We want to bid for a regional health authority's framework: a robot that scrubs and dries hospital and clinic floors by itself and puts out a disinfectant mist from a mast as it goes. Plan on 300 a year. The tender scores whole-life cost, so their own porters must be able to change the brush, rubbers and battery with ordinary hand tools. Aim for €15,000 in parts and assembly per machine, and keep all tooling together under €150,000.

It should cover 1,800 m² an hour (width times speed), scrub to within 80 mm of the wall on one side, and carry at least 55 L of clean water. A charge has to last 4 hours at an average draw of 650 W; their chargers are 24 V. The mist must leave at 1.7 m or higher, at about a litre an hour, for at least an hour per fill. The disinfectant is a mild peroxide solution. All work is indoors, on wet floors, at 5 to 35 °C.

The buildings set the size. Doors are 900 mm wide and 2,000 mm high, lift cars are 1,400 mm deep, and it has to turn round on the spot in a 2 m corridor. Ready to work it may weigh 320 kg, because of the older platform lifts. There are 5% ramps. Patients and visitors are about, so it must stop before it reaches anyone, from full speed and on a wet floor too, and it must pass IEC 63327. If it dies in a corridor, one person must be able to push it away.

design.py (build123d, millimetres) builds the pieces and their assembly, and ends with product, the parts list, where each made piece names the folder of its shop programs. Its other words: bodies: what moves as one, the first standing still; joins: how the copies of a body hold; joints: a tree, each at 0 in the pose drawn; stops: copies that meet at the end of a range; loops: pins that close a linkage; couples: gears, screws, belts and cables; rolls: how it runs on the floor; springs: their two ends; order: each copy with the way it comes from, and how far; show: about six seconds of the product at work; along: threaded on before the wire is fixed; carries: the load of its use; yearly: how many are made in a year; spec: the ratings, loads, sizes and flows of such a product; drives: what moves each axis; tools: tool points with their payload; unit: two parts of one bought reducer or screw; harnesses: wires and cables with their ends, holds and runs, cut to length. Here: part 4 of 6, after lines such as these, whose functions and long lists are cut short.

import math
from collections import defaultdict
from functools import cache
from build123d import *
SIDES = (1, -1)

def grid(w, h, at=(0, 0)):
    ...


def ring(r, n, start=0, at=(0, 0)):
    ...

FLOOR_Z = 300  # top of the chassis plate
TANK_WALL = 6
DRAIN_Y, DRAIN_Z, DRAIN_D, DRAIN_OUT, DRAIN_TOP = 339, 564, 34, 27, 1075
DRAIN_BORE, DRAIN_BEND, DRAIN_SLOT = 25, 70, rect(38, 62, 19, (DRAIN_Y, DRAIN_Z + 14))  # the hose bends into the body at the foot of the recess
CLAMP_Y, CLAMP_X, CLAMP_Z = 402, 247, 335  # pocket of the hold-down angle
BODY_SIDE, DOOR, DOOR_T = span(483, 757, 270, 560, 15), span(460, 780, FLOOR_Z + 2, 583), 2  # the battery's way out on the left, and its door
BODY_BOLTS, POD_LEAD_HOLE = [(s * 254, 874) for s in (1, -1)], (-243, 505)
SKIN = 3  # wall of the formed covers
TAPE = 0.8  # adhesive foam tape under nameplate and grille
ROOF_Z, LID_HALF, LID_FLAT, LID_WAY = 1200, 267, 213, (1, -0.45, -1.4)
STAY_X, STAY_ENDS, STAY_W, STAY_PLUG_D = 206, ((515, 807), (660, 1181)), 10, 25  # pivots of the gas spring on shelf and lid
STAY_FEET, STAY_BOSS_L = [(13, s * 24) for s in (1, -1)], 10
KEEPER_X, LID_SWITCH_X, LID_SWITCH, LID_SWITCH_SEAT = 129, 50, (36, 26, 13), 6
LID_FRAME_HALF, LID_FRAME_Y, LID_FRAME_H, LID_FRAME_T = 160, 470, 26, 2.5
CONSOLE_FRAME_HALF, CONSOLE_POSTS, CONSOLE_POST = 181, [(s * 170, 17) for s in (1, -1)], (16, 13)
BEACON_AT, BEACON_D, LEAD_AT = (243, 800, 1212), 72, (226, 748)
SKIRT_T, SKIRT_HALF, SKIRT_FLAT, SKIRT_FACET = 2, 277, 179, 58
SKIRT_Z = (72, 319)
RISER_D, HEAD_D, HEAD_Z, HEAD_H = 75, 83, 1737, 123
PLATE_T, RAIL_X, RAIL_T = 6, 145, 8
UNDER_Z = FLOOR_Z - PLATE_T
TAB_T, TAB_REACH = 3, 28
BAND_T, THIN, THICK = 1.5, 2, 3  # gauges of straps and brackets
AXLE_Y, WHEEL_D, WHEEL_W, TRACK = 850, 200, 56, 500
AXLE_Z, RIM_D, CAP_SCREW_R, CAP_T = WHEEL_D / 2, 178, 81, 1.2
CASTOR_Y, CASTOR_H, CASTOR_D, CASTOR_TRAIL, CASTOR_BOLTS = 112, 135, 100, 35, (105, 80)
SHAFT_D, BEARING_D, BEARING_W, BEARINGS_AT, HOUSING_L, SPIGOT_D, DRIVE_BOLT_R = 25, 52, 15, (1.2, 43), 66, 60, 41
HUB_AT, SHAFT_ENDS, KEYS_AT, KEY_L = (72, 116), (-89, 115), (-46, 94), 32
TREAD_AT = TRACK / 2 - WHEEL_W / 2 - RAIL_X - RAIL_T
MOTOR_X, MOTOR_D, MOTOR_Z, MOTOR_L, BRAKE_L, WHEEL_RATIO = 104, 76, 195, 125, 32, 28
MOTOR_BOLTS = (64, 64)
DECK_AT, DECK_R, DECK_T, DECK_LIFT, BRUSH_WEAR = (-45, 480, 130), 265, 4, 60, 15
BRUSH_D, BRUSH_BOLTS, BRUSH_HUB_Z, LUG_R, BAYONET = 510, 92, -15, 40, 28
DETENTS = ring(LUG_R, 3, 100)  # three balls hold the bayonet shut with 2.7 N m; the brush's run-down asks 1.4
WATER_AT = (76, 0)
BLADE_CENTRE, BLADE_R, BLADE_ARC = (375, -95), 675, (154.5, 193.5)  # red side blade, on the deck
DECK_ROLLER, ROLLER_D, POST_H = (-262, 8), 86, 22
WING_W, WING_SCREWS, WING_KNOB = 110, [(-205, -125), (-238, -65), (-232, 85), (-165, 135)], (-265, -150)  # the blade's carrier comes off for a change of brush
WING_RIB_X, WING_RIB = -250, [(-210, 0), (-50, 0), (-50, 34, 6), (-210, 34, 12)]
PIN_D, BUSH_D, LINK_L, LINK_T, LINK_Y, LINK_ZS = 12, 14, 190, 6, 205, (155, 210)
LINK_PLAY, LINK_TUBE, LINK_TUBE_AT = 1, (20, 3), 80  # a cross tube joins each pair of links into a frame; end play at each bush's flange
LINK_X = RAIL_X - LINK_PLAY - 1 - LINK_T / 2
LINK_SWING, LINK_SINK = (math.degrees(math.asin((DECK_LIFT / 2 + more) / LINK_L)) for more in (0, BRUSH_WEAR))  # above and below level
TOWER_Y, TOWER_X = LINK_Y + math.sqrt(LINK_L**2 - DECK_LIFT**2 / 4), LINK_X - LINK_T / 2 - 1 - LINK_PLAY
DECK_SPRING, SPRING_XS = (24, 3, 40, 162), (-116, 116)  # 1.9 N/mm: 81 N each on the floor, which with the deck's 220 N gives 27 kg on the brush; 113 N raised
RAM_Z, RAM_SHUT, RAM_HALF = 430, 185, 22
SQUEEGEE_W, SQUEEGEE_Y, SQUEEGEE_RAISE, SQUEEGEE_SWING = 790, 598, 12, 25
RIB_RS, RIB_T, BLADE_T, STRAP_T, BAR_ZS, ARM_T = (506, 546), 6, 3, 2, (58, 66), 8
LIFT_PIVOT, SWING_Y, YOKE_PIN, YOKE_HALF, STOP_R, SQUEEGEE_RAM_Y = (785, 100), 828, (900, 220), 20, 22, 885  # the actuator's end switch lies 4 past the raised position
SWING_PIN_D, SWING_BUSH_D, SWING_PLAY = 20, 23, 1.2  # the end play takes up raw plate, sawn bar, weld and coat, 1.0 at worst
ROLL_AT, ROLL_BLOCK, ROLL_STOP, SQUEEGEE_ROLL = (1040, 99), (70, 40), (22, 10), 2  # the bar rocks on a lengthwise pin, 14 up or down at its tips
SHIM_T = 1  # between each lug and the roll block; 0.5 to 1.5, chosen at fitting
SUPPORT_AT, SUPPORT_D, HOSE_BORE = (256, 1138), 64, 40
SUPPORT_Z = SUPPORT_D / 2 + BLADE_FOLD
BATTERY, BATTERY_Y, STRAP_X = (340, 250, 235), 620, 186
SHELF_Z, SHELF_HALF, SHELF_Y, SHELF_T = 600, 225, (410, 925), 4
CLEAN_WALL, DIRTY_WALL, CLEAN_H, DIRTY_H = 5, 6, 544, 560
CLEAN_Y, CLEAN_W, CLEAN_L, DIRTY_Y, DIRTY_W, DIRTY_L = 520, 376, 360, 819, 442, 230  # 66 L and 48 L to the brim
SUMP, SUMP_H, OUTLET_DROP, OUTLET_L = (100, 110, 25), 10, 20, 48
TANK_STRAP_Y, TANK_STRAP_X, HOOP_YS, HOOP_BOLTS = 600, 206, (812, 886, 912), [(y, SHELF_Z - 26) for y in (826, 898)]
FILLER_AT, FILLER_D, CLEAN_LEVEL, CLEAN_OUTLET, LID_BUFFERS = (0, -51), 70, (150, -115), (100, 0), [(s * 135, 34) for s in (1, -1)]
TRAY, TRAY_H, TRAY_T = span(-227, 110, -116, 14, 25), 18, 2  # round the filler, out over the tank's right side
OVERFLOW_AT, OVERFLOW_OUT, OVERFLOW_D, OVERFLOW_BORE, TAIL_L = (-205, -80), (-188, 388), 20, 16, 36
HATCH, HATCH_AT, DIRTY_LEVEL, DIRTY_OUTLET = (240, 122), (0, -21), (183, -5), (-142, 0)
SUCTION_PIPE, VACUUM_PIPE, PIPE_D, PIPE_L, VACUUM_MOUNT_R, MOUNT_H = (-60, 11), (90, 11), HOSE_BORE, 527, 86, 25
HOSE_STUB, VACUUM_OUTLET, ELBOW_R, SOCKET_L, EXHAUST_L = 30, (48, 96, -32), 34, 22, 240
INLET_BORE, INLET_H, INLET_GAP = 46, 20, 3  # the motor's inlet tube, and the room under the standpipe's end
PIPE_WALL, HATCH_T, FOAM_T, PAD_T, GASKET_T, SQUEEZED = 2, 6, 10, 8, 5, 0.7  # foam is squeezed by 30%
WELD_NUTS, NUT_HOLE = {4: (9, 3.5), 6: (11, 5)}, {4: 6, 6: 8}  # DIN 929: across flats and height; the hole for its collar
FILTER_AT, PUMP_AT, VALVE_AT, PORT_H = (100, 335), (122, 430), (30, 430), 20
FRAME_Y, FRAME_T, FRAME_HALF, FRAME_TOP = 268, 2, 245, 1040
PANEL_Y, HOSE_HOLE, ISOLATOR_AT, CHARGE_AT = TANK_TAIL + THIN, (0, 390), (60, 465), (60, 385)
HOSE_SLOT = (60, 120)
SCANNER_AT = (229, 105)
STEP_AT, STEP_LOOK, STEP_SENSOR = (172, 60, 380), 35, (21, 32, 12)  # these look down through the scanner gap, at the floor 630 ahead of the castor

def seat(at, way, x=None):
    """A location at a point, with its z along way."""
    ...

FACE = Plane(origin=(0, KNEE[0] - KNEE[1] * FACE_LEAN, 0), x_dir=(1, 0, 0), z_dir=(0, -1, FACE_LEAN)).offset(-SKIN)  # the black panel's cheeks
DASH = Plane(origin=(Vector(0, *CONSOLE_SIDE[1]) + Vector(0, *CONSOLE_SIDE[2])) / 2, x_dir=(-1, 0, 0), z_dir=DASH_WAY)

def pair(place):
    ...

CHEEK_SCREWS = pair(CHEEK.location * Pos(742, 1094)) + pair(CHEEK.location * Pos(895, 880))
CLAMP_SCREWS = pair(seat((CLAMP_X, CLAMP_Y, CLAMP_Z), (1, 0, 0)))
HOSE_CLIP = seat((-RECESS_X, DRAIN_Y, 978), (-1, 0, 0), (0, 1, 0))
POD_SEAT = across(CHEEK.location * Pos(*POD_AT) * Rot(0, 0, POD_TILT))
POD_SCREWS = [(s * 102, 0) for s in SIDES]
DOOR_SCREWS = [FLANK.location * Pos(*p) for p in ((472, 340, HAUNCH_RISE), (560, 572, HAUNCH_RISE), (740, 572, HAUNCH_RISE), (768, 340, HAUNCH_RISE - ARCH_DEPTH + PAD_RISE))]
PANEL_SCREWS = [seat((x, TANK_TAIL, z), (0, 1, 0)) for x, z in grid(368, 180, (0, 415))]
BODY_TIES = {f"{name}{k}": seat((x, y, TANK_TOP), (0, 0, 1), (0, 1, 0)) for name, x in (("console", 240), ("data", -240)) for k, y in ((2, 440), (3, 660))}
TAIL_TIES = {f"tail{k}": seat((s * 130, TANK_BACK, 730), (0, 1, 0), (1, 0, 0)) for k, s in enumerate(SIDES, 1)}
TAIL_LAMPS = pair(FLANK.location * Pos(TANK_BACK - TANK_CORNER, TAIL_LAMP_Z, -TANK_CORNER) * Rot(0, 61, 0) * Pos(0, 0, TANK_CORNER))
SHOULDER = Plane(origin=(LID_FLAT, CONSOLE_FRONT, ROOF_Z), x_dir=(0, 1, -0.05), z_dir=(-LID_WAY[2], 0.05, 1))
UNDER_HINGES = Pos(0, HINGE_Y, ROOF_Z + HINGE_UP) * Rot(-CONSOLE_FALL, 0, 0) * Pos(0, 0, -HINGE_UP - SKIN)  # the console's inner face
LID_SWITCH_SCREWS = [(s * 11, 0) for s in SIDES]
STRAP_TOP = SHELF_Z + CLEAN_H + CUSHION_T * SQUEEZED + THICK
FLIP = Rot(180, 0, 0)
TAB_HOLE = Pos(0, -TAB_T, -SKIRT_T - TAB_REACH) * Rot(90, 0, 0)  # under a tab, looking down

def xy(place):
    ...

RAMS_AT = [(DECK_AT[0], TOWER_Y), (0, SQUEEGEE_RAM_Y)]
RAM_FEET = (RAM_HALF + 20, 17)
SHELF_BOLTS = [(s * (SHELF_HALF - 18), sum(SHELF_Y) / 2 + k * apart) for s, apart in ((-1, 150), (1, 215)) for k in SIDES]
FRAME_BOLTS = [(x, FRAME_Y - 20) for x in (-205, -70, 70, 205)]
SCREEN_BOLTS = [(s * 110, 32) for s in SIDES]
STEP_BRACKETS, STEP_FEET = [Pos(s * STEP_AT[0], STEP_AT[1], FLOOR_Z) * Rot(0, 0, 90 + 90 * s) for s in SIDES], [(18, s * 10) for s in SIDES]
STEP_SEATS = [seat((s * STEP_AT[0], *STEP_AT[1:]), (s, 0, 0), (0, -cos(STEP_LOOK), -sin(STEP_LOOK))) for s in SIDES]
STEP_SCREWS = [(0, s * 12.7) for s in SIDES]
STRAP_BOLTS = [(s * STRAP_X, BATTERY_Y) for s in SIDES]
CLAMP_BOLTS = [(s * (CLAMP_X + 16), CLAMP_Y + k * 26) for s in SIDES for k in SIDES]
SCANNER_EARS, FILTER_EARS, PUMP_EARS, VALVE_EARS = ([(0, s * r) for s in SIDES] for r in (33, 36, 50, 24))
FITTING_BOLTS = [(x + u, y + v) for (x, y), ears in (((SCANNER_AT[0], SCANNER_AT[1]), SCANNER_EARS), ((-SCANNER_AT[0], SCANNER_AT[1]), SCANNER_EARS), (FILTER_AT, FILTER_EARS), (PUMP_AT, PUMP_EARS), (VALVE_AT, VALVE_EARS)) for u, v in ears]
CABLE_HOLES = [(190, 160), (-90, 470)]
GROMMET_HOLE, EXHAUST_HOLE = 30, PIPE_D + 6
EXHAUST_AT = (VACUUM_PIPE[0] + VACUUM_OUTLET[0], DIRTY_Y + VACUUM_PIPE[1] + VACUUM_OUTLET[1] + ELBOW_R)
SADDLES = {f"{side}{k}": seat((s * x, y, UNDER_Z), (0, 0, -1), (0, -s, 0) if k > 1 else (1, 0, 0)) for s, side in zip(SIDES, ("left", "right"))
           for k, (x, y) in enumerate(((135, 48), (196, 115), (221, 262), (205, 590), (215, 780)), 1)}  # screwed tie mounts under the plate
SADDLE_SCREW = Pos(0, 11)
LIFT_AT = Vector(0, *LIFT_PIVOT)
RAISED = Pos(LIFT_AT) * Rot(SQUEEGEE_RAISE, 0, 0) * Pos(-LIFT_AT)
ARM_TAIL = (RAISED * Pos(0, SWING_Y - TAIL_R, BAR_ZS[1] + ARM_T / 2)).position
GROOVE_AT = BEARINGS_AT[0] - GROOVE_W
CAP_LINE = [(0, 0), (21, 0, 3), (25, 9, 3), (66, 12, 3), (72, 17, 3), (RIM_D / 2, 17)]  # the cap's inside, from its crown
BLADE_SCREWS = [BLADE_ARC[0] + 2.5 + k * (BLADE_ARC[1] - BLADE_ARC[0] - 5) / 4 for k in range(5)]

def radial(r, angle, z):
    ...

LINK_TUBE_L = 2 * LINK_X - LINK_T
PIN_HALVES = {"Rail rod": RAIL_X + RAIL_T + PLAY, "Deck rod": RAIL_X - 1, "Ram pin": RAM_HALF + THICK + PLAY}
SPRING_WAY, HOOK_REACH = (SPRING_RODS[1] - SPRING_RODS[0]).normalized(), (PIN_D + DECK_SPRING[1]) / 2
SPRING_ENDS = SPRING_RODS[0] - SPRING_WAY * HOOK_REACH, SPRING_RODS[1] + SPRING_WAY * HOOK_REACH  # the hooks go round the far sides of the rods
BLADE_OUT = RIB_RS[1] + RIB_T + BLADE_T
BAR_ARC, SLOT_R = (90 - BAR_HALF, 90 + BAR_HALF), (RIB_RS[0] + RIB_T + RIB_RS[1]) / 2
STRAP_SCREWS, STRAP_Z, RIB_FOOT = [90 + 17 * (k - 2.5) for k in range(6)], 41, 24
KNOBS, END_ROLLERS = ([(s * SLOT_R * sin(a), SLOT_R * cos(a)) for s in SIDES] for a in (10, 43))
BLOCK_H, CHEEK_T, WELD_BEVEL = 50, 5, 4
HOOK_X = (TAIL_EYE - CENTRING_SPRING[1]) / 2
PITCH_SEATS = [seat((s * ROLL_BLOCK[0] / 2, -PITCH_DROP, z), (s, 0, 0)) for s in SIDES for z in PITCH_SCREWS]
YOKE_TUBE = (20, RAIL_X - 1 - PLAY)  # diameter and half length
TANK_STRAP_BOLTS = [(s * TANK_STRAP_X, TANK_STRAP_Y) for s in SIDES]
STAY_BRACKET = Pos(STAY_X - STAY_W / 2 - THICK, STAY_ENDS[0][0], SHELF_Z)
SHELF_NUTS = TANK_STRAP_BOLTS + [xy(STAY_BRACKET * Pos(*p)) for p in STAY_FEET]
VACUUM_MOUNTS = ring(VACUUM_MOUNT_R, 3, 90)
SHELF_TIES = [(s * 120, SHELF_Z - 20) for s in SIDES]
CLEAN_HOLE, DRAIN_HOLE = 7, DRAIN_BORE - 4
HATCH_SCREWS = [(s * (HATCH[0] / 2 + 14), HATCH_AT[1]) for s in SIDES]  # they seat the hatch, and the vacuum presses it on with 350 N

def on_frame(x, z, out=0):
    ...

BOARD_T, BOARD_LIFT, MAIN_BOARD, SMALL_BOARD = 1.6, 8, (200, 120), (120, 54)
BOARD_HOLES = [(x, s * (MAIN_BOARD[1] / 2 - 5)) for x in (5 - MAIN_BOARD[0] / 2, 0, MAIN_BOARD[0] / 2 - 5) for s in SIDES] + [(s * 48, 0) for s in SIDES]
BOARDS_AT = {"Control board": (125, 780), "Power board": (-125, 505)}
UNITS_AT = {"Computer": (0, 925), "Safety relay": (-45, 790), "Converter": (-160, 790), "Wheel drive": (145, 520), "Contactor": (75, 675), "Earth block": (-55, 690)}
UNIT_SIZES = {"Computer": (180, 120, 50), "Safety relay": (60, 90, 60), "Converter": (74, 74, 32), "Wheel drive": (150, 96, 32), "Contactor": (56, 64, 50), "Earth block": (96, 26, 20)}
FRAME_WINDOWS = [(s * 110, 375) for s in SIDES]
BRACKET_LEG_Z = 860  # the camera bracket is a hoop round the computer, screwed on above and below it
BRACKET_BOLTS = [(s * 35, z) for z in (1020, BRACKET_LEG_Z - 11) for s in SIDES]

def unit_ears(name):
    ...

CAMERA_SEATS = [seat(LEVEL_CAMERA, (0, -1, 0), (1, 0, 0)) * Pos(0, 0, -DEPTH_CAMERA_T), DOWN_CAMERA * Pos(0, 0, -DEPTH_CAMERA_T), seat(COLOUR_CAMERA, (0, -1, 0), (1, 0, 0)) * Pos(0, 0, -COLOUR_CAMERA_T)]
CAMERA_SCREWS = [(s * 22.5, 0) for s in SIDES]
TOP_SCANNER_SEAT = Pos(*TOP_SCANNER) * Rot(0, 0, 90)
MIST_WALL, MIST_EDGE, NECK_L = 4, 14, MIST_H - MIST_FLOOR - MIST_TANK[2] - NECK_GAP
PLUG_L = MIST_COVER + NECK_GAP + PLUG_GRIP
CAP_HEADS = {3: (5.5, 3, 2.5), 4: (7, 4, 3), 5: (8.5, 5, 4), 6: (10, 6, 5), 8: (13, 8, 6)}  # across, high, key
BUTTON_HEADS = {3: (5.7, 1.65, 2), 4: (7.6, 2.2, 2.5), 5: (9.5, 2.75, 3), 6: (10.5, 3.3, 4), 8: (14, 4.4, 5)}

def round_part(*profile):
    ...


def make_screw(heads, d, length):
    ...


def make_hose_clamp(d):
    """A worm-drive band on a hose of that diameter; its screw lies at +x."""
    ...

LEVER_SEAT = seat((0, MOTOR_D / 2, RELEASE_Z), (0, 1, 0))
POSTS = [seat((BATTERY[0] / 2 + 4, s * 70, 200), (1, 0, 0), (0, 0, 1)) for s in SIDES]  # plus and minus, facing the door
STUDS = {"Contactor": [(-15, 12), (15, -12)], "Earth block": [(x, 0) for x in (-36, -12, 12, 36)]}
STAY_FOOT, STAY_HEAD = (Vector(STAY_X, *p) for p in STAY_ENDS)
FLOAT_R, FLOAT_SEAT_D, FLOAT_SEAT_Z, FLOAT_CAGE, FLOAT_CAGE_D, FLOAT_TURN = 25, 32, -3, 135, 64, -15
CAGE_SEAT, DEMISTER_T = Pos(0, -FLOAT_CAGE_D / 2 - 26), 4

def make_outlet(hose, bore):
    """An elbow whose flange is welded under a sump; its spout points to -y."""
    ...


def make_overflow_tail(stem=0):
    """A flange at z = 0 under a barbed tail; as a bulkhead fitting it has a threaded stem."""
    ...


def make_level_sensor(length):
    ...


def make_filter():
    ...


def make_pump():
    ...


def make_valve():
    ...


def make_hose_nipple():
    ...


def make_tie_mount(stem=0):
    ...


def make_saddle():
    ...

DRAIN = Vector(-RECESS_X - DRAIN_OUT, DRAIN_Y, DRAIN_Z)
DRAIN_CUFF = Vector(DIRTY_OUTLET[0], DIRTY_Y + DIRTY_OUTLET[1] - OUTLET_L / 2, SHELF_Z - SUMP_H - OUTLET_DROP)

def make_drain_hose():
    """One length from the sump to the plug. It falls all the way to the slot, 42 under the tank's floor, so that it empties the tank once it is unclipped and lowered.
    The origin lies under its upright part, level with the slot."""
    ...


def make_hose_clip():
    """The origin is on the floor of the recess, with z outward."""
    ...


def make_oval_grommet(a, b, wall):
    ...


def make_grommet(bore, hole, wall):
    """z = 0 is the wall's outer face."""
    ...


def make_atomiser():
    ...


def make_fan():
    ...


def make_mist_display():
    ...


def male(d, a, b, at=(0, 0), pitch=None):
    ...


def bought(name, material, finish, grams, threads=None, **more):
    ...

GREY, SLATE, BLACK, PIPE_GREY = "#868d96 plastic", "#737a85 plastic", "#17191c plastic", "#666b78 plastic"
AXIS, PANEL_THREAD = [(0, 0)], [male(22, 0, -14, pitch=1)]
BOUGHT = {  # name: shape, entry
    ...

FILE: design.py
    "Clean outlet": (lambda: make_outlet(10, CLEAN_HOLE), bought("weld-on tank elbow, barb for 10 mm hose", "HDPE", "#d9dbd6 plastic", 8)),
    "Drain outlet": (lambda: make_outlet(DRAIN_BORE + 1, DRAIN_HOLE), bought("weld-on tank elbow, barb for 25 mm hose", "HDPE", "#d9dbd6 plastic", 18)),
    "Overflow tail": (make_overflow_tail, bought("weld-on hose tail for 20 mm hose", "HDPE", "#d9dbd6 plastic", 5)),
    "Overflow outlet": (lambda: make_overflow_tail(TAIL_L), bought("bulkhead hose tail M22 x 1 for 20 mm hose", "PP", BLACK, 10, PANEL_THREAD)),
    "Drain clamp": (lambda: make_hose_clamp(DRAIN_D), bought("worm-drive hose clip 25 to 40, DIN 3017, black", "steel", "blackened steel", 17)),
    "Hose nipple": (make_hose_nipple, bought("bulkhead elbow M12 x 1 for 10 mm hose", "brass", "brass", 55, [male(12, 0, -9, pitch=1)])),
    "Filler cap": (lambda: round_part((32, -10), (35, -10), (35, 0), (42, 0), (42, 14, 3), (1.5, 14), (1.5, 11), (32, 11)), bought("vented push-in tank cap 70", "TPE", "#1f5fbf plastic", 40)),
    "Filler plug": (lambda: round_part((14, -PLUG_L), (16, -PLUG_L), (16, 0), (19, 0), (18, 2), (0, 2), (0, 0), (14, 0)), bought("push-in plug 32", "TPE", BLACK, 5)),
    "Hole plug": (lambda: round_part((10.5, -8), (STAY_PLUG_D / 2, -8), (STAY_PLUG_D / 2, 0), (15, 0), (14, 1.5), (0, 1.5), (0, 0), (10.5, 0)), bought("push-in plug 25", "TPE", GREY, 3)),
    "Level sensor": (lambda: make_level_sensor(520), bought("reed chain level sensor 520, push-in bush 24", "stainless steel", "stainless steel", 130)),
    "Level switch": (lambda: make_level_sensor(170), bought("two-point float switch 170 (empty, and full at 4 L), push-in bush 24", "PP", "white plastic", 30)),
    "Water filter": (make_filter, bought("bowl strainer 80 mesh with shut-off cock, for 10 mm hose", "PP", "#a9b3a4 plastic", 130)),
    "Pump": (make_pump, bought("diaphragm pump 24 V 25 W, 2 L/min, IP65, sealed plug", "PP and steel", BLACK, 560)),
    "Water valve": (make_valve, bought("solenoid valve 24 V 6 W, normally closed, IP65, sealed plug, for 10 mm hose", "PA6", "#d9dbd6 plastic", 130)),
    "Drain hose": (make_drain_hose, bought("ribbed drain hose 25 x 1060 with cuffs", "TPE", BLACK, 480)),
    "Drain plug": (lambda: round_part((0, -14), (12.5, -14), (13, -12), (13, 0), (21, 0), (21, 10, 3), (0, 10)), bought("drain hose plug 25", "rubber EPDM", "black rubber", 22)),
    "Hose clip": (make_hose_clip, bought("hose clip 34", "PA6", GREY, 25)),
    "Grommet": (lambda: make_grommet(24, GROMMET_HOLE, PLATE_T), bought("rubber grommet 24 x 30 x 6", "rubber", "black rubber", 4)),
    "Hose grommet": (lambda: make_oval_grommet(*HOSE_SLOT, THIN), bought("oval rubber grommet 120 x 60", "rubber", "black rubber", 12)),
    "Lead grommet": (lambda: make_grommet(6, 12.5, MIST_WALL), bought("rubber grommet 6 x 12.5 x 4", "rubber", "black rubber", 1)),
    "Mist socket": (lambda: round_part((0, -7), (6, -7), (6, 0), (8, 0), (8, 3), (0, 3)), bought("M8 panel connector 4-pole 4 A, thread M12 x 1", "brass", "nickel", 8, [male(12, 0, -7, pitch=1)])),
    "Tie mount": (make_tie_mount, bought("self-adhesive cable tie mount 19 x 19", "PA6", BLACK, 1)),
    "Tie saddle": (make_saddle, bought("screw-on cable tie mount, M4", "PA6", BLACK, 1)),
    "Foam tape": (lambda: Box(100, 12, TAPE, align=(Align.CENTER, Align.CENTER, Align.MIN)), bought("double-sided acrylic foam tape 100 x 12 x 0.8", "foam", "black foam", 0.7)),
    "Push mount": (lambda: make_tie_mount(TANK_WALL), bought("push-in cable tie mount 19 x 19, fir-tree stem for a 7 mm hole", "PA6", BLACK, 1)),
    "Riser ring": (lambda: make_grommet(RISER_D - 1, RISER_D + 5, MIST_WALL), bought("pipe grommet 75 x 80 x 4", "rubber EPDM", "black rubber", 10)),
    "Edge guard": (lambda: make_oval_grommet(100, 50, FRAME_T), bought("oval rubber grommet 100 x 50", "rubber", "black rubber", 10)),
    "Atomiser": (make_atomiser, bought("three-disc ultrasonic atomiser 24 V 60 W, 1.5 L/h, submersible, with rubber grip ring", "stainless steel", "stainless steel", 380)),
    "Mist display": (make_mist_display, bought("touch keypad with lamps 5 V 0.2 W, self-adhesive", "PC", BLACK, 20)),
    "Mist fan": (make_fan, bought("fan 60 x 25, 24 V 3 W, IP68", "PBT", BLACK, 70)),
}


# ======== Assembly, in the order of fitting
# Screws that go into metal get medium threadlocker, except the hand screws.

PLACES, BODIES, JOINS, ORDER, MOUNTS, TERMINALS = defaultdict(list), {"frame": []}, [], [], {}, []
HOME = Location()
UP, DOWN, FORE, AFT, LEFT = Vector(0, 0, 1), Vector(0, 0, -1), Vector(0, -1, 0), Vector(0, 1, 0), Vector(1, 0, 0)


def axis_of(place):
    return Plane(place).z_dir


def copy_at(name, place=HOME, body="frame"):
    PLACES[name].append(place)
    BODIES.setdefault(body, []).append(f"{name}-{len(PLACES[name])}")
    return BODIES[body][-1]


def step(steps, copies, way, travel, **more):
    steps.append({"put": copies, **(more if "path" in more else {"from": list(way), "travel": travel, **more})})
    return copies


def fit(steps, name, place=HOME, way=None, travel=40, body="frame", join=None, to=(), **more):
    """One copy in one step; it comes along its own z unless a way is given."""
    (copy,) = step(steps, [copy_at(name, place, body)], way or axis_of(place), travel, **more)
    JOINS.extend([copy, other, join] for other in ([to] if isinstance(to, str) else to))
    return copy


def bench(steps, name, built, way, travel, **more):
    """Fits a group that was built aside."""
    steps.append({"group": name, "steps": built})
    step(steps, ["@" + name], way, travel, **more)


def screws(steps, d, length, seats, body="frame", button=False, then=()):
    """then: the further moves of a screw's way out, where it isn't straight."""
    name = f"{'Button screw' if button else 'Screw'} M{d}x{length}"
    BOUGHT[name] = (lambda: make_screw(BUTTON_HEADS if button else CAP_HEADS, d, length), {"bought": f"{'ISO7380' if button else 'ISO4762'} M{d}x{length}"})
    for at in seats:
        fit(steps, name, at, travel=length + 2, body=body, **({"path": [list(move) for move in (axis_of(at) * (length + 2), *then)]} if then else {}))


def weld_nuts(steps, d, seats, host, body="frame"):
    """Projection welded, before any coat, where a sheet is too thin for a thread."""
    for at in seats:
        fit(steps, f"Weld nut M{d}", at, travel=8, body=body, join="weld", to=host)


def on(place, points, z=0, turn=HOME):
    return [place * Pos(*p, z) * turn for p in points]


def pinned(steps, name, at, body="frame"):
    """A pin across the robot, and its two clips."""
    half = PIN_HALVES[name]
    fit(steps, name, seat(at, LEFT), travel=2 * half + 12, body=body)
    for s in SIDES:
        fit(steps, "E clip", seat(at, LEFT * s, AFT) * Pos(0, 0, half + 0.1), FORE, 18, body)


def tie(host, at, out, along, bundle):
    return host + "-1", seat(at, out, along), bundle


WALL_X, FLANGE_X = SHELF_HALF - SHELF_T, FRAME_HALF + 4 - FRAME_T
UNDER_SHELF = SHELF_Z - SHELF_T
TIES = {  # where the harnesses are held, clear of the battery's way out
    **{f"battery{k}": tie("Tank shelf", (-12, y, UNDER_SHELF), DOWN, AFT, 15) for k, y in enumerate((440, 675, 910), 1)},
    "battery4": tie("Tank shelf", (WALL_X, 430, 490), -LEFT, AFT, 9),
    **{f"riser{k}": tie("Electronics frame", (15, FRAME_Y, z), FORE, UP, 17) for k, z in ((1, 500), (2, 570))},
    **{f"wheel{k}": tie("Tank shelf", (180, y, UNDER_SHELF), DOWN, AFT, 16) for k, y in ((1, 440), (2, 710))},
    "wheel3": tie("Tank shelf", (WALL_X, 790, 430), -LEFT, UP, 16),
    "wheel4": tie("Chassis plate", (0, 775, FLOOR_Z), UP, LEFT, 12),
    **{f"rear{k}": tie("Tank shelf", (-WALL_X, y, z), LEFT, AFT, d) for k, y, z, d in ((1, 465, SHELF_Z - 26, 11), (2, 740, SHELF_Z - 26, 11), (3, 912, 500, 4))},
    "water1": tie("Chassis plate", (30, 375, FLOOR_Z), UP, LEFT + AFT, 4),
    "brush1": tie("Chassis plate", (-125, 370, FLOOR_Z), UP, AFT, 9),
    **{f"skirt{k}": tie("Electronics frame", (FLANGE_X, 252, z), -LEFT, UP, 6) for k, z in ((1, 640), (2, 520))},
    **{name: ("saddles", at, 5) for name, at in SADDLES.items()},
    **{f"scan{k}": tie("Electronics frame", (-FLANGE_X, 252, z), LEFT, UP, 12) for k, z in ((1, 720), (2, 520))},
    "scan3": tie("Chassis plate", (0, 190, FLOOR_Z), UP, LEFT, 8),
    **{f"{name}1": tie("Electronics frame", (s * 170, FRAME_Y, 1015), FORE, UP, 9) for s, name in zip(SIDES, ("console", "data"))},
    **{name: ("Tank body-1", at, 9) for name, at in BODY_TIES.items()},
    **{name: ("Tank body-1", at * Pos(0, 0, -TANK_WALL) * FLIP, 4) for name, at in TAIL_TIES.items()},
    "strap1": tie("Tank strap", (84, TANK_STRAP_Y, STRAP_TOP), UP, AFT, 6),
    "mist1": ("Beacon bracket-1", Pos(LEAD_AT[0], BEACON_AT[1] - 42, BEACON_AT[2]) * Rot(-0.955, 0, 0) * seat((0, 0, -11), FORE, UP), 6),
    "face1": ("Face panel-1", FACE.location * Pos(130, 770, -SKIN) * FLIP, 4),
    **{f"{name}{k}": ("Console-1", at, 9) for k, u in ((4, 160), (5, 250)) for name, at in zip(("console", "data"), pair(SHOULDER.location * Pos(u, -58, -SKIN) * FLIP))},
    **{f"{name}6": ("Console frame-1", DASH.location * Pos(u, v, -SKIN - THICK) * Rot(0, 0, 90) * FLIP, 7) for name, u, v in (("console", -152, 0), ("data", 152, 30))},
}


def tie_mounts(steps, host, name="Tie mount", join="glue"):
    for hold, (owner, at, _) in TIES.items():
        if owner == host:
            MOUNTS[hold] = fit(steps, name, at, travel=12, join=join, to=host)
    return host


def fit_chassis():
    steps = []
    plate = fit(steps, "Chassis plate")
    for s in SIDES:  # MIG fillets
        rail = fit(steps, "Rail", Pos(s * (RAIL_X + RAIL_T / 2), 0), DOWN, join="weld", to=plate)
        fit(steps, "Gusset", Pos(s * (RAIL_X + RAIL_T), AXLE_Y, UNDER_Z) * Rot(0, 0, 90 - 90 * s), DOWN + LEFT * s, join="weld", to=(plate, rail))
    fit(steps, "Castor bridge", Pos(0, CASTOR_Y, CASTOR_H), DOWN, join="weld", to=plate)
    bench(ORDER, "chassis", steps, UP, 10)
    tie_mounts(ORDER, plate)
    for hold, at in SADDLES.items():
        MOUNTS[hold] = fit(ORDER, "Tie saddle", at, travel=12)
        screws(ORDER, 4, 6, [at * SADDLE_SCREW * Pos(0, 0, 1.5)], button=True)
    fit(ORDER, "Exhaust grommet", Pos(*EXHAUST_AT, FLOOR_Z), join="press", to=plate)
    for at in on(HOME, CABLE_HOLES, FLOOR_Z):
        fit(ORDER, "Grommet", at, join="press", to=plate)
    fit_panel_part(ORDER, "Overflow outlet", Pos(*OVERFLOW_OUT, FLOOR_Z), PLATE_T)
    top = Pos(0, CASTOR_Y, CASTOR_H)
    step(ORDER, [copy_at("Castor plate", top), copy_at("Castor fork", top, "castor fork"), copy_at("Castor wheels", seat((0, CASTOR_Y + CASTOR_TRAIL, CASTOR_D / 2), LEFT), "castor wheels")], DOWN, 30)
    for at in on(top, grid(*CASTOR_BOLTS)):
        fit(ORDER, "Castor bolt", at * Pos(0, 0, -5) * FLIP, travel=27)
        fit(ORDER, "Nut M10", at * Pos(0, 0, PLATE_T), travel=20)


def fit_skirt(name, way, tabs, sonars, lamps, drops=()):
    steps = []
    skirt = fit(steps, name)
    for at in (*tabs, *drops):  # spot welds
        fit(steps, "Skirt tab", at * Pos(0, 0, -SKIRT_T), -axis_of(at), 20, join="weld", to=skirt)
    for fitting, places in (("Ultrasonic sensor", sonars), ("Lamp", lamps)):
        for at in places:
            fit(steps, fitting, at, travel=25, join="snap", to=skirt)
    for at in drops:
        fit(steps, "Drop sensor", at * TAB_HOLE)
        fit(steps, "Nut M5", at * TAB_HOLE * Pos(0, 0, -TAB_T) * FLIP, travel=12)
    if drops:
        fit(steps, "Bumper", Pos(0, 0, SKIRT_Z[0]), FORE, 220, join="glue", to=skirt)
    bench(ORDER, name.lower(), steps, way.normalized(), 300)
    for at in tabs:
        screws(ORDER, 5, 8, [at * TAB_HOLE], then=[DOWN * 80, axis_of(at) * 90] if drops and at.position.Y > SKIRT_FACET else ())


def wheel_seat(s):
    return seat((s * (RAIL_X + RAIL_T), AXLE_Y, AXLE_Z), LEFT * s, UP)


def fit_wheel(s, side):
    at, wheel, rotor, out = wheel_seat(s), f"{side} wheel", f"{side} rotor", LEFT * s
    gear, motor = Pos(s * MOTOR_X, AXLE_Y, AXLE_Z) * Rot(0, 0, 90 - 90 * s), Pos(s * MOTOR_X, AXLE_Y, MOTOR_Z)
    steps = []
    *_, pinion = step(steps, [copy_at("Reducer", gear), copy_at("Reducer sleeve", at, wheel), copy_at("Reducer pinion", gear, rotor)], UP, 10)
    shaft, *_ = step(steps, [copy_at("Wheel rotor", motor, rotor), copy_at("Wheel motor", motor), copy_at("Wheel brake", motor * Pos(0, 0, MOTOR_L)),
                             copy_at("Brake cam", motor * Pos(0, 0, MOTOR_L), f"{side} release"), copy_at("Wheel encoder", motor * Pos(0, 0, MOTOR_L + BRAKE_L))], UP, 30)
    JOINS.append([shaft, pinion, "press"])  # the gearbox takes the shaft in a clamping hub
    screws(steps, 5, 16, on(motor, grid(*MOTOR_BOLTS), 8))
    bench(ORDER, f"{side} gear motor", steps, None, 0, path=[list(out * (-RAIL_T - 1)), [0, 0, -330]])
    steps = []
    housing, inners = fit(steps, "Bearing housing", at), []
    for z, way in zip(BEARINGS_AT, (-out, out)):
        inner, outer = step(steps, [copy_at("Bearing inner", at * Pos(0, 0, z), wheel), copy_at("Bearing outer", at * Pos(0, 0, z))], way, 30)
        JOINS.append([outer, housing, "press"])
        inners.append(inner)
        if z == BEARINGS_AT[0]:
            fit(steps, "Bearing spacer", at * Pos(0, 0, z + BEARING_W), travel=60, body=wheel)
    fit(steps, "Shaft seal", at * Pos(0, 0, HOUSING_L - 7.5), join="press", to=housing)
    shaft = fit(steps, "Wheel shaft", at, travel=150, body=wheel, join="press", to=inners)
    fit(steps, "Circlip", at * Pos(0, 0, GROOVE_AT + 0.1), -out, 95, wheel)
    for z in KEYS_AT:
        fit(steps, "Wheel key", at * Pos(SHAFT_D / 2 - 4, 0, z), UP, 20, wheel)
    bench(ORDER, f"{side} axle", steps, out, 95)
    screws(ORDER, 8, 30, on(at, ring(DRIVE_BOLT_R, 4, 45), 10))


def fit_wheel_rim(s, side):
    at, wheel, face = wheel_seat(s), f"{side} wheel", TREAD_AT + WHEEL_W
    step(ORDER, [copy_at("Wheel centre", at, wheel), copy_at("Tread", at, wheel)], LEFT * s, 80)
    fit(ORDER, "End washer", at * Pos(0, 0, HUB_AT[1]), body=wheel)
    screws(ORDER, 8, 20, [at * Pos(0, 0, HUB_AT[1] + 3)], wheel)  # with threadlocker; the key carries the torque
    fit(ORDER, "Hub cap", at * Pos(0, 0, face + CAP_LINE[-1][1]) * FLIP, LEFT * s, body=wheel)
    screws(ORDER, 4, 10, on(at, ring(CAP_SCREW_R, 6), face + CAP_T), wheel, True)


def fit_actuator(name, foot, eye):
    """Hung between two brackets on the chassis plate, with its rod at the eye."""
    top = Vector(*foot, RAM_Z)
    for turn in (0, 180):
        at = Pos(*foot, FLOOR_Z) * Rot(0, 0, turn)
        fit(ORDER, "Ram bracket", at)
        screws(ORDER, 6, 10, on(at, [(RAM_FEET[0], s * RAM_FEET[1]) for s in SIDES], 3))
    step(ORDER, [copy_at("Actuator", seat(top, top - eye, LEFT), f"{name} actuator"), copy_at("Actuator rod", seat(eye, top - eye, LEFT), f"{name} rod")], (top - eye).normalized(), 260)
    pinned(ORDER, "Ram pin", top)


DECK = Pos(*DECK_AT)
NIPPLE = DECK * Pos(*WATER_AT, DECK_T) * Rot(0, 0, 90)
DECK_PINS = [Vector(0, TOWER_Y, z + DECK_LIFT / 2) for z in LINK_ZS]
DECK_EYE = DECK_PINS[1] + LEFT * DECK_AT[0]
LINKS = list(zip(("lower links", "upper links"), LINK_ZS, (LINK_L - LINK_TUBE_AT, LINK_TUBE_AT)))  # one frame, turned end for end to clear the springs


def deck_wing():
    steps, curve, top = [], DECK * Pos(*BLADE_CENTRE), DECK * Pos(0, 0, 2 * DECK_T)
    welded = dict(body="deck", join="weld", to=fit(steps, "Deck wing", DECK * Pos(0, 0, DECK_T), body="deck"))
    fit(steps, "Blade holder", curve, DOWN, 60, **welded)  # stitches of 20 every 80, from the middle out
    fit(steps, "Wing rib", top * Pos(WING_RIB_X, 0), **welded)
    fit(steps, "Roller post", top * Pos(*DECK_ROLLER), **welded)
    for name in ("Side blade", "Side strap"):
        fit(steps, name, curve, -LEFT, body="deck")
    screws(steps, 5, 10, [curve * radial(BLADE_R - 4 + BLADE_T + STRAP_T, a, -11) for a in BLADE_SCREWS], "deck", True)
    post = top * Pos(*DECK_ROLLER, POST_H)
    fit(steps, "Guard roller", post * Pos(0, 0, 0.2), body="deck roller")
    fit(steps, "Roller screw", post, body="deck")
    fit(steps, "Wing knob", top * Pos(*WING_KNOB), body="deck")
    return steps


def fit_deck():
    steps, hub = [], DECK * Pos(0, 0, BRUSH_HUB_Z)
    plate = fit(steps, "Deck plate", DECK, body="deck")
    welded = dict(body="deck", join="weld", to=plate)
    fit(steps, "Deck shroud", DECK, DOWN, **welded)
    for s in SIDES:
        fit(steps, "Deck tower", Pos(s * (TOWER_X - LINK_T / 2), TOWER_Y, DECK_AT[2] + DECK_T), **welded)
    bench(steps, "wing", deck_wing(), -LEFT, 130)
    screws(steps, 5, 10, on(DECK, WING_SCREWS, 2 * DECK_T), "deck")
    fit(steps, "Hose nipple", NIPPLE, body="deck")
    fit(steps, "Thin nut", DECK * Pos(*WATER_AT) * FLIP, body="deck")
    step(steps, [copy_at("Brush motor", DECK * Pos(0, 0, DECK_T), "deck"), copy_at("Brush shaft", hub, "brush")], UP, 60)
    screws(steps, 8, 16, on(DECK, grid(BRUSH_BOLTS, BRUSH_BOLTS), 0, FLIP), "deck")
    fit(steps, "Brush key", hub * Pos(6.5, 0, -4), LEFT, 12, "brush")
    built = []
    fit(built, "Brush hub", hub, body="brush")
    balls = [fit(built, "Ball plunger", at, travel=16, body="brush") for at in on(hub, DETENTS)]
    bench(steps, "brush hub", built, DOWN, 60)
    fit(steps, "End washer", hub * Pos(0, 0, -18) * FLIP, body="brush")
    screws(steps, 8, 20, [hub * Pos(0, 0, -21) * FLIP], "brush")
    for at in on(hub, ring(LUG_R, 3, 60), 0, FLIP):
        fit(steps, "Drive lug", at, body="brush")
    block, _ = step(steps, [copy_at("Brush block", hub, "brush"), copy_at("Bristles", hub, "brush")], DOWN, 60, turn={"at": list(DECK_AT), "axis": [0, 0, 1], "angle": BAYONET})
    JOINS.extend([block, ball, "snap"] for ball in balls)
    for body, z, along in LINKS:
        built, at = [], Pos(0, LINK_Y, z) * Rot(LINK_SWING, 0, 0)
        cross = fit(built, "Link tube", at * seat((-LINK_TUBE_L / 2, along, 0), LEFT), body=body)
        links = [fit(built, "Deck link", at * Pos(s * LINK_X, 0), LEFT * s, body=body, join="weld", to=cross) for s in SIDES]  # MIG fillets, in a jig
        for s, link in zip(SIDES, links):
            for y, way in ((0, LEFT * s), (LINK_L, -LEFT * s)):
                fit(built, "Bush", at * seat(Vector(s * LINK_X, y) + way * LINK_T / 2, way), body=body, join="press", to=link)
        bench(steps, body, built, FORE, 60)
    pinned(steps, "Deck rod", DECK_PINS[0], "deck")
    bench(ORDER, "deck", steps, DOWN, 300)
    for z in LINK_ZS:
        pinned(ORDER, "Rail rod", (0, LINK_Y, z))
    fit_actuator("deck", RAMS_AT[0], DECK_EYE)
    pinned(ORDER, "Deck rod", DECK_PINS[1], "deck")
    for x in SPRING_XS:
        fit(ORDER, "Deck spring", seat(SPRING_ENDS[0] + LEFT * x, SPRING_WAY, SPRING_WAY.cross(LEFT)), SPRING_WAY.cross(LEFT), 25)


BAR, SWING = RAISED * Pos(0, SQUEEGEE_Y), RAISED * Pos(0, SWING_Y, BAR_ZS[1])
YOKE_EYE = (RAISED * Pos(0, *YOKE_PIN)).position
ROLL = RAISED * seat((0, ROLL_AT[0] + ARM_T, ROLL_AT[1]), FORE, LEFT)
SQUEEGEE_ROLLERS = {f"{side} {kind}": (name, at) for kind, name, places in (("guard roller", "Guard roller", on(BAR, END_ROLLERS, BAR_ZS[1])), ("support wheel", "Support wheel", pair(RAISED * seat((*SUPPORT_AT, SUPPORT_Z), LEFT))))
                    for side, at in zip(("left", "right"), places)}


def bushed(steps, block, at, stop, body):
    """The two bushes and the stop screw of a pivot block."""
    for place in (at * FLIP, at * Pos(0, 0, BLOCK_H)):
        fit(steps, "Swing bush", place, travel=15, body=body, join="press", to=block)
    screws(steps, 8, 12, [at * Pos(*stop) * FLIP], body)


def fit_squeegee_lift():
    steps, block_at = [], SWING * Pos(0, 0, ARM_T + 1)
    tube_copy = fit(steps, "Yoke tube", seat(LIFT_AT, LEFT), body="yoke")
    cheeks = [fit(steps, "Yoke cheek", RAISED * Pos(LIFT_AT + LEFT * s * (YOKE_HALF + 2.5)), LEFT * s, 140, "yoke", "weld", tube_copy) for s in SIDES]
    block = fit(steps, "Swing block", block_at, -axis_of(SWING), 60, "yoke", "weld", cheeks)
    for at in pair(seat(LIFT_AT + LEFT * YOKE_TUBE[1], LEFT)):
        fit(steps, "Bush", at, travel=15, body="yoke", join="press", to=tube_copy)
    bushed(steps, block, block_at, (0, -STOP_R), "yoke")
    built = []
    welded = dict(body="arm", join="weld", to=fit(built, "Squeegee arm", SWING, body="arm"))
    pin = fit(built, "Swing pin", SWING, **welded)  # plug weld from below
    for s in SIDES:
        fit(built, "Pitch lug", SWING * Pos(s * ((ROLL_BLOCK[0] + CHEEK_T) / 2 + SHIM_T), ROLL_AT[0] - 1 - SWING_Y, ARM_T), **welded)
    bench(steps, "arm", built, -axis_of(SWING), 70)
    fit(steps, "Swing clip", block_at * Pos(0, 0, BLOCK_H + 1.05 + SWING_PLAY), travel=10, body="arm", join="snap", to=pin)
    head, built, roll_at = [], [], ROLL * Pos(0, 0, ARM_T + 1)
    bushed(head, fit(head, "Roll block", roll_at, body="arm"), roll_at, ROLL_STOP, "arm")
    welded = dict(body="squeegee", join="weld", to=fit(built, "Roll lug", ROLL, body="squeegee"))
    pin = fit(built, "Swing pin", ROLL, **welded)
    fit(built, "Squeegee carrier", BAR * Pos(0, 0, BAR_ZS[1]), -axis_of(BAR), **welded)
    bench(head, "carrier", built, -axis_of(ROLL), 70)
    fit(head, "Swing clip", roll_at * Pos(0, 0, BLOCK_H + 1.05 + SWING_PLAY), travel=10, body="squeegee", join="snap", to=pin)
    bench(steps, "roll head", head, -axis_of(ROLL), 70)
    for s in SIDES:
        fit(steps, "Pitch shim", SWING * Pos(s * (ROLL_BLOCK[0] + SHIM_T) / 2, ROLL_AT[0] - 1 - SWING_Y, ARM_T), body="arm")
    screws(steps, 8, 20, [roll_at * at * Pos(0, 0, CHEEK_T + SHIM_T) for at in PITCH_SEATS], "arm")
    bench(ORDER, "yoke", steps, DOWN, 260)
    pinned(ORDER, "Rail rod", LIFT_AT)
    fit_actuator("squeegee", RAMS_AT[1], YOKE_EYE)
    pinned(ORDER, "Ram pin", YOKE_EYE, "yoke")
    for s in SIDES:
        fit(ORDER, "Spring anchor", seat(ARM_TAIL + LEFT * s * RAIL_X, -LEFT * s, UP), travel=12)
        fit(ORDER, "Centring spring", seat(ARM_TAIL + LEFT * s * HOOK_X, LEFT * s, UP), DOWN, 25)

def fit_squeegee():
    steps, up, aft = [], axis_of(BAR), Plane(BAR).y_dir
    bar = fit(steps, "Squeegee bar", BAR, body="squeegee")
    welded = dict(body="squeegee", join="weld", to=bar)
    for name in ("Front rib", "Rear rib"):
        fit(steps, name, BAR, -up, **welded)
    for s in SIDES:
        fit(steps, "Wheel lug", RAISED * Pos(s * (SUPPORT_AT[0] - 4), SUPPORT_AT[1], SUPPORT_Z), -up, **welded)
    fit(steps, "Suction spigot", BAR * Pos(0, SLOT_R, BAR_ZS[1]), **welded)
    for angle in (BAR_ARC[0] + 0.7, BAR_ARC[1] - 0.7):
        fit(steps, "End seal", BAR * Rot(0, 0, angle) * Rot(90, 0, 0), -up, 60, "squeegee", "glue", bar)
    for side, way, r, turn in (("Front", -aft, RIB_RS[0] - BLADE_T - STRAP_T, FLIP), ("Rear", -up, BLADE_OUT + STRAP_T, HOME)):
        for name in ("blade", "strap"):
            fit(steps, f"{side} {name}", BAR, way, 70, "squeegee")
        screws(steps, 5, 12, [BAR * radial(r, a, STRAP_Z) * turn for a in STRAP_SCREWS], "squeegee", True)
    for body, (name, at) in SQUEEGEE_ROLLERS.items():
        fit(steps, name, at * Pos(0, 0, 0.2), body=body)
        fit(steps, "Roller screw", at, body="squeegee")
    bench(ORDER, "squeegee", steps, -up, 40)
    for at in on(BAR, KNOBS, BAR_ZS[1] + ARM_T):
        fit(ORDER, "Star knob", at, body="squeegee")


BATTERY_AT = Pos(0, BATTERY_Y, FLOOR_Z + 2)
PLUS_POST, MINUS_POST = (BATTERY_AT * at for at in POSTS)
FUSE_STUD = PLUS_POST * Pos(-48, 0, 20)
ISOLATOR, CHARGE_SOCKET, HOSE_GROMMET = (seat((x, PANEL_Y, z), AFT, LEFT) for x, z in (ISOLATOR_AT, CHARGE_AT, HOSE_HOLE))


def fit_panel_part(steps, name, at, wall):
    fit(steps, name, at, travel=50)
    fit(steps, "Panel nut", at * Pos(0, 0, -wall) * FLIP, travel=42)


def fit_bay():
    for name, at in (("Water filter", FILTER_AT), ("Pump", PUMP_AT), ("Water valve", VALVE_AT), *(("Laser scanner", (s * SCANNER_AT[0], SCANNER_AT[1])) for s in SIDES)):
        fit(ORDER, name, Pos(*at, FLOOR_Z), travel=80)
    fit(ORDER, "Gap screen", Pos(0, 0, FLOOR_Z))
    screws(ORDER, 4, 8, on(HOME, FITTING_BOLTS + SCREEN_BOLTS, FLOOR_Z + 2))
    for side, foot, at in zip(("left", "right"), STEP_BRACKETS, STEP_SEATS):
        built = []
        fit(built, "Step bracket", foot)
        fit(built, "Step sensor", at)
        screws(built, 3, 16, on(at, STEP_SCREWS, STEP_SENSOR[2]))
        bench(ORDER, f"{side} step sensor", built, UP, 110)
        screws(ORDER, 4, 8, on(foot, STEP_FEET, THICK))
    fit(ORDER, "Battery tray", Pos(0, BATTERY_Y, FLOOR_Z))
    fit(ORDER, "Battery", BATTERY_AT, travel=160)
    foams = [fit(ORDER, "Battery pad", BATTERY_AT * Pos(s * (BATTERY[0] / 2 - 38), 0, BATTERY[2])) for s in SIDES]  # adhesive side up
    fit(ORDER, "Battery strap", BATTERY_AT, travel=260, join="glue", to=foams)
    screws(ORDER, 6, 10, [Pos(*STRAP_BOLTS[0], FLOOR_Z + 2 * THIN)])
    fit(ORDER, "Strap stud", Pos(*STRAP_BOLTS[1], FLOOR_Z), travel=16)
    fit(ORDER, "Main fuse", PLUS_POST)
    for at in (PLUS_POST * Pos(0, 0, 4), MINUS_POST):
        screws(ORDER, 8, 16, [at])
        TERMINALS.append((8, at, BODIES["frame"][-1]))
    TERMINALS.append((8, FUSE_STUD, fit(ORDER, "Nut M8", FUSE_STUD)))


def fit_doors():
    fit(ORDER, "Battery door", HOME, LEFT)
    for at in (at * Pos(0, 0, DOOR_T + 0.05) for at in DOOR_SCREWS):  # the washers lie on the formed sheet's high spots
        fit(ORDER, "Cheek washer", at)
        screws(ORDER, 6, 12, [at * Pos(0, 0, 2)], button=True)
    steps = []
    panel = fit(steps, "Service panel")
    fit(steps, "Hose grommet", HOSE_GROMMET, join="press", to=panel)
    fit_panel_part(steps, "Isolator", ISOLATOR, 2)
    fit_panel_part(steps, "Charge socket", CHARGE_SOCKET, 2)
    bench(ORDER, "service panel", steps, AFT, 80)
    screws(ORDER, 6, 10, [at * Pos(0, 0, THIN) for at in PANEL_SCREWS], button=True)
    for at, side in zip(PLACES["Brake cam"], ("left", "right")):
        fit(ORDER, "Brake lever", at * LEVER_SEAT, travel=130, body=f"{side} release")


CLEAN, DIRTY = Pos(0, CLEAN_Y, SHELF_Z), Pos(0, DIRTY_Y, SHELF_Z)
VACUUM = DIRTY * Pos(*VACUUM_PIPE, -SHELF_T - MOUNT_H)
PIPE_FOOT = -SHELF_T - MOUNT_H + INLET_GAP
PIPE_FEET = DIRTY * Pos(*SUCTION_PIPE, -SHELF_T - HOSE_STUB), DIRTY * Pos(*VACUUM_PIPE, PIPE_FOOT) * Rot(0, 0, FLOAT_TURN)
EXHAUST = VACUUM * Pos(*VACUUM_OUTLET)
DOWNPIPE = EXHAUST * Pos(0, ELBOW_R, -ELBOW_R) * FLIP
FLOAT = PIPE_FEET[1] * CAGE_SEAT * Pos(0, 0, PIPE_L + 2 - FLOAT_CAGE + FLOAT_R)


def clean_tank():
    steps, top = [], CLEAN * Pos(0, 0, CLEAN_H)
    tank = fit(steps, "Clean tank", CLEAN)
    pressed = dict(join="press", to=tank)
    fit(steps, "Clean outlet", CLEAN * Pos(*CLEAN_OUTLET, -SUMP_H), DOWN, join="weld", to=tank)  # hot-plate weld
    tray = fit(steps, "Spill tray", top, join="weld", to=tank)  # hot-gas weld, round the filler and along the rim
    fit(steps, "Overflow tail", top * Pos(*OVERFLOW_AT) * FLIP, join="weld", to=tray)  # hot-plate weld
    fit(steps, "Level sensor", top * Pos(*CLEAN_LEVEL), travel=530, **pressed)
    fit(steps, "Filler cap", top * Pos(*FILLER_AT, TRAY_T), **pressed)
    for at in on(top, LID_BUFFERS):  # set to the shut lid, whatever the tank's height, and locked
        fit(steps, "Insert M6", at, **pressed)
        fit(steps, "Nut M6", at)
        fit(steps, "Lid buffer", Pos(*xy(at), ROOF_Z - SKIN - LID_FRAME_T))
    return steps


def recovery_tank():
    steps, top = [], DIRTY * Pos(0, 0, DIRTY_H)
    tank = fit(steps, "Recovery tank", DIRTY)
    pressed = dict(join="press", to=tank)
    fit(steps, "Drain outlet", DIRTY * Pos(*DIRTY_OUTLET, -SUMP_H), DOWN, join="weld", to=tank)  # hot-plate weld
    pipes = [fit(steps, "Standpipe", at, DOWN, PIPE_L + 10, join="weld", to=tank) for at in PIPE_FEET]  # hot-gas weld
    for s, at in zip(SIDES, on(top, HATCH_SCREWS)):  # from inside, so that the screw draws the flange against the roof
        fit(steps, "Tank insert", at, path=[[0, 0, -8], [-30 * s, 0, 0], [0, 0, 40]], **pressed)
    strainer, valve = (at * Pos(0, 0, PIPE_L) for at in PIPE_FEET)  # push-fit sockets, whose rubber lip rings grip the pipes
    fit(steps, "Strainer", strainer, join="press", to=pipes[0], path=[[0, 0, 20], [90, 0, 0], [0, 0, 100]])
    built = []
    cage, _ = step(built, [copy_at("Float valve", valve), copy_at("Float ball", FLOAT, "float")], UP, 10)
    fit(built, "Demister", valve * CAGE_SEAT, DOWN, 125, join="press", to=cage)
    bench(steps, "float", built, UP, 210)
    JOINS.append([cage, pipes[1], "press"])
    fit(steps, "Level sensor", top * Pos(*DIRTY_LEVEL), travel=530, **pressed)
    fit(steps, "Hatch gasket", top)
    fit(steps, "Hatch", top * Pos(0, 0, GASKET_T * SQUEEZED))
    for at in on(top, HATCH_SCREWS, GASKET_T * SQUEEZED + HATCH_T):
        fit(steps, "Thumb screw", at)
    return steps


def fit_tanks():
    steps = []
    shelf = fit(steps, "Tank shelf")
    hoop_seats = [seat((s * SHELF_HALF, *p), LEFT * s) for s in SIDES for p in HOOP_BOLTS]
    weld_nuts(steps, 6, on(VACUUM, VACUUM_MOUNTS, MOUNT_H, FLIP) + [on_frame(*at, -FRAME_T - SHELF_T) * FLIP for at in SHELF_TIES], shelf)
    weld_nuts(steps, 6, on(HOME, SHELF_NUTS, UNDER_SHELF, FLIP * Rot(0, 0, 30)) + [at * Pos(0, 0, -SHELF_T) * FLIP for at in hoop_seats], shelf)
    tie_mounts(steps, shelf)
    built = []
    fit(built, "Stay boss", seat(STAY_FOOT - LEFT * STAY_W / 2, LEFT), join="weld", to=fit(built, "Stay bracket", STAY_BRACKET))  # TIG fillet on the tank's side
    bench(steps, "stay foot", built, UP, 20)
    screws(steps, 6, 12, on(STAY_BRACKET, STAY_FEET, THICK))
    bench(steps, "clean tank", clean_tank(), UP, 300)
    bench(steps, "recovery tank", recovery_tank(), UP, 600)
    foams = [[fit(steps, "Tank pad", Pos(s * x, y, SHELF_Z + h)) for s in SIDES] for x, y, h in ((112, TANK_STRAP_Y, CLEAN_H), (142, sum(HOOP_YS[1:]) / 2, DIRTY_H))]  # adhesive side up
    built, switch = [], Pos(LID_SWITCH_X, TANK_STRAP_Y, STRAP_TOP)
    strap = fit(built, "Tank strap", Pos(0, TANK_STRAP_Y, SHELF_Z), join="glue", to=foams[0])
    fit(built, "Latch keeper", Pos(KEEPER_X, TANK_STRAP_Y, STRAP_TOP), join="weld", to=strap)
    tie_mounts(built, strap)
    fit(built, "Lid switch", switch)
    screws(built, 3, 10, on(switch, LID_SWITCH_SCREWS, LID_SWITCH_SEAT))
    bench(steps, "strap", built, UP, 620)
    screws(steps, 6, 12, on(HOME, TANK_STRAP_BOLTS, SHELF_Z + THICK))
    built = []
    hoop = fit(built, "Tank hoop")
    for at in on(UNDER_HINGES, CONSOLE_POSTS, -THICK):
        fit(built, "Console post", at, join="weld", to=hoop)
    bench(steps, "hoop", built, UP, 640)
    JOINS.extend([hoop, foam, "glue"] for foam in foams[1])
    screws(steps, 6, 12, [at * Pos(0, 0, THICK) for at in hoop_seats], button=True)
    for at in on(VACUUM, VACUUM_MOUNTS, MOUNT_H - WELD_NUTS[6][1]):
        fit(steps, "Rubber mount", at, DOWN)
    built = []
    motor = fit(built, "Vacuum motor", VACUUM)
    fit(built, "Inlet seal", VACUUM * Pos(0, 0, INLET_H), join="press", to=motor)
    duct = []
    elbow = fit(duct, "Exhaust elbow", EXHAUST, join="press", to=motor)
    for at in (EXHAUST * seat((0, -SOCKET_L / 2, 0), FORE, DOWN), DOWNPIPE * Pos(0, 0, SOCKET_L / 2)):
        fit(duct, "Exhaust clamp", at, travel=20, join="clamp", to=elbow)
    pipe = fit(duct, "Exhaust pipe", DOWNPIPE, join="press", to=elbow)
    bench(built, "exhaust", duct, AFT, 40)
    bench(steps, "vacuum", built, DOWN, 300)
    screws(steps, 6, 12, on(VACUUM, VACUUM_MOUNTS, -4, FLIP))
    bench(ORDER, "tanks", steps, UP, 320)
    fit(ORDER, "Muffler", DOWNPIPE * Pos(0, 0, EXHAUST_L - SOCKET_L), travel=30, join="press", to=pipe)
    for x, y in SHELF_BOLTS:  # reached through the shelf's windows
        screws(ORDER, 6, 10, [Pos(x, y, FLOOR_Z + SHELF_T)], then=[UP * 40, LEFT * -60] if x < 0 else [UP * 40, AFT * (BATTERY_Y + (100 if y > BATTERY_Y else -100) - y), LEFT * 60])


def fit_electronics():
    steps = []
    frame = fit(steps, "Electronics frame")
    for at, ears in (((0, 0), BRACKET_BOLTS), *((at, unit_ears(name)) for name, at in UNITS_AT.items())):
        for place in on(on_frame(*at), ears, -FRAME_T, FLIP):
            fit(steps, "Clinch nut", place, travel=8, join="press", to=frame)
    tie_mounts(steps, frame)
    for at in FRAME_WINDOWS:
        fit(steps, "Edge guard", on_frame(*at), join="press", to=frame)
    for name, at in BOARDS_AT.items():
        for place in on(on_frame(*at), BOARD_HOLES, -FRAME_T):
            fit(steps, "Standoff", place, AFT, 15, join="press", to=frame)  # self-clinching
        fit(steps, name, on_frame(*at, BOARD_LIFT))
        screws(steps, 3, 6, on(on_frame(*at), BOARD_HOLES, BOARD_LIFT + BOARD_T))
    for name, at in UNITS_AT.items():
        fit(steps, name, on_frame(*at))
        screws(steps, 4, 8, on(on_frame(*at), unit_ears(name), 2))
        for k, place in enumerate(on(on_frame(*at), STUDS.get(name, []), UNIT_SIZES[name][2])):
            if (name, k) == ("Contactor", 0):
                fit(steps, "Control fuse", place * Rot(0, 0, 160))
                place *= Pos(0, 0, 1)
            TERMINALS.append((6, place, fit(steps, "Nut M6", place)))
    built = []
    weld_nuts(built, 4, on(TOP_SCANNER_SEAT, SCANNER_EARS, -THIN, FLIP), fit(built, "Camera bracket"))
    for name, at in zip(("Depth camera", "Depth camera", "Colour camera"), CAMERA_SEATS):
        fit(built, name, at)
        screws(built, 3, 6, on(at, CAMERA_SCREWS, -2, FLIP))
    fit(built, "Laser scanner", TOP_SCANNER_SEAT)
    screws(built, 4, 8, on(TOP_SCANNER_SEAT, SCANNER_EARS, 2))
    bench(steps, "cameras", built, FORE, 220)
    for x, z in BRACKET_BOLTS:
        screws(steps, 4, 8, [on_frame(x, z, 2)], then=[FORE * 10, LEFT * 8 * x] if z > BRACKET_LEG_Z else [])
    bench(ORDER, "electronics", steps, None, 0, path=[[0, -10, 0], [0, 0, 900]])
    screws(ORDER, 6, 8, on(HOME, FRAME_BOLTS, FLOOR_Z + FRAME_T))
    screws(ORDER, 6, 12, [on_frame(*at) for at in SHELF_TIES])
    for d, at, nut in TERMINALS:
        fit(ORDER, f"Terminal cap M{d}", at, travel=16, join="press", to=nut)


def fit_body():
    steps = []
    body = tie_mounts(steps, fit(steps, "Tank body"), "Push mount", "snap")
    pressed = dict(join="press", to=body)
    for at in [*(at * Pos(0, 0, -SKIN) for at in CHEEK_SCREWS), *CLAMP_SCREWS, *DOOR_SCREWS, *PANEL_SCREWS, HOSE_CLIP * Pos(31, 0), *on(HOME, BODY_BOLTS, FLOOR_Z, FLIP)]:
        fit(steps, "Insert M6", at, **pressed)
    for at in on(POD_SEAT, POD_SCREWS, -SKIN):
        fit(steps, "Insert M4", at, **pressed)
    clip = fit(steps, "Hose clip", HOSE_CLIP, travel=60)
    screws(steps, 6, 12, [HOSE_CLIP * Pos(31, 0, 6)])
    for at in TAIL_LAMPS:
        fit(steps, "Tail lamp", at, join="snap", to=body)
    bench(ORDER, "body", steps, UP, 920)
    hose = copy_at("Drain hose", Pos(DRAIN))  # fed in through the slot; its cuff is pushed on and clamped through the service opening
    ORDER.append({"put": [hose], "in_place": "threaded"})
    clamp = copy_at("Drain clamp", seat(DRAIN_CUFF + FORE * 11, FORE, DOWN))
    ORDER.append({"put": [clamp], "along": hose})
    JOINS.extend([[hose, "Drain outlet-1", "press"], [clamp, hose, "clamp"], [hose, clip, "clamp"]])
    fit(ORDER, "Drain plug", Pos(DRAIN.X, DRAIN.Y, DRAIN_TOP), travel=20, join="press", to=hose)
    for s, at in zip(SIDES, CLAMP_SCREWS):
        fit(ORDER, "Body clamp", Pos(s * CLAMP_X, CLAMP_Y, FLOOR_Z) * Rot(0, 0, 90 - 90 * s), LEFT * s)
        screws(ORDER, 6, 10, [at * Pos(0, 0, 3)], button=True)
    for at in on(HOME, CLAMP_BOLTS, FLOOR_Z + THICK):  # a spanner reaches into the pocket from the side
        fit(ORDER, "Clamp bolt", at, travel=12)
    screws(ORDER, 6, 12, on(HOME, BODY_BOLTS, UNDER_Z, FLIP))
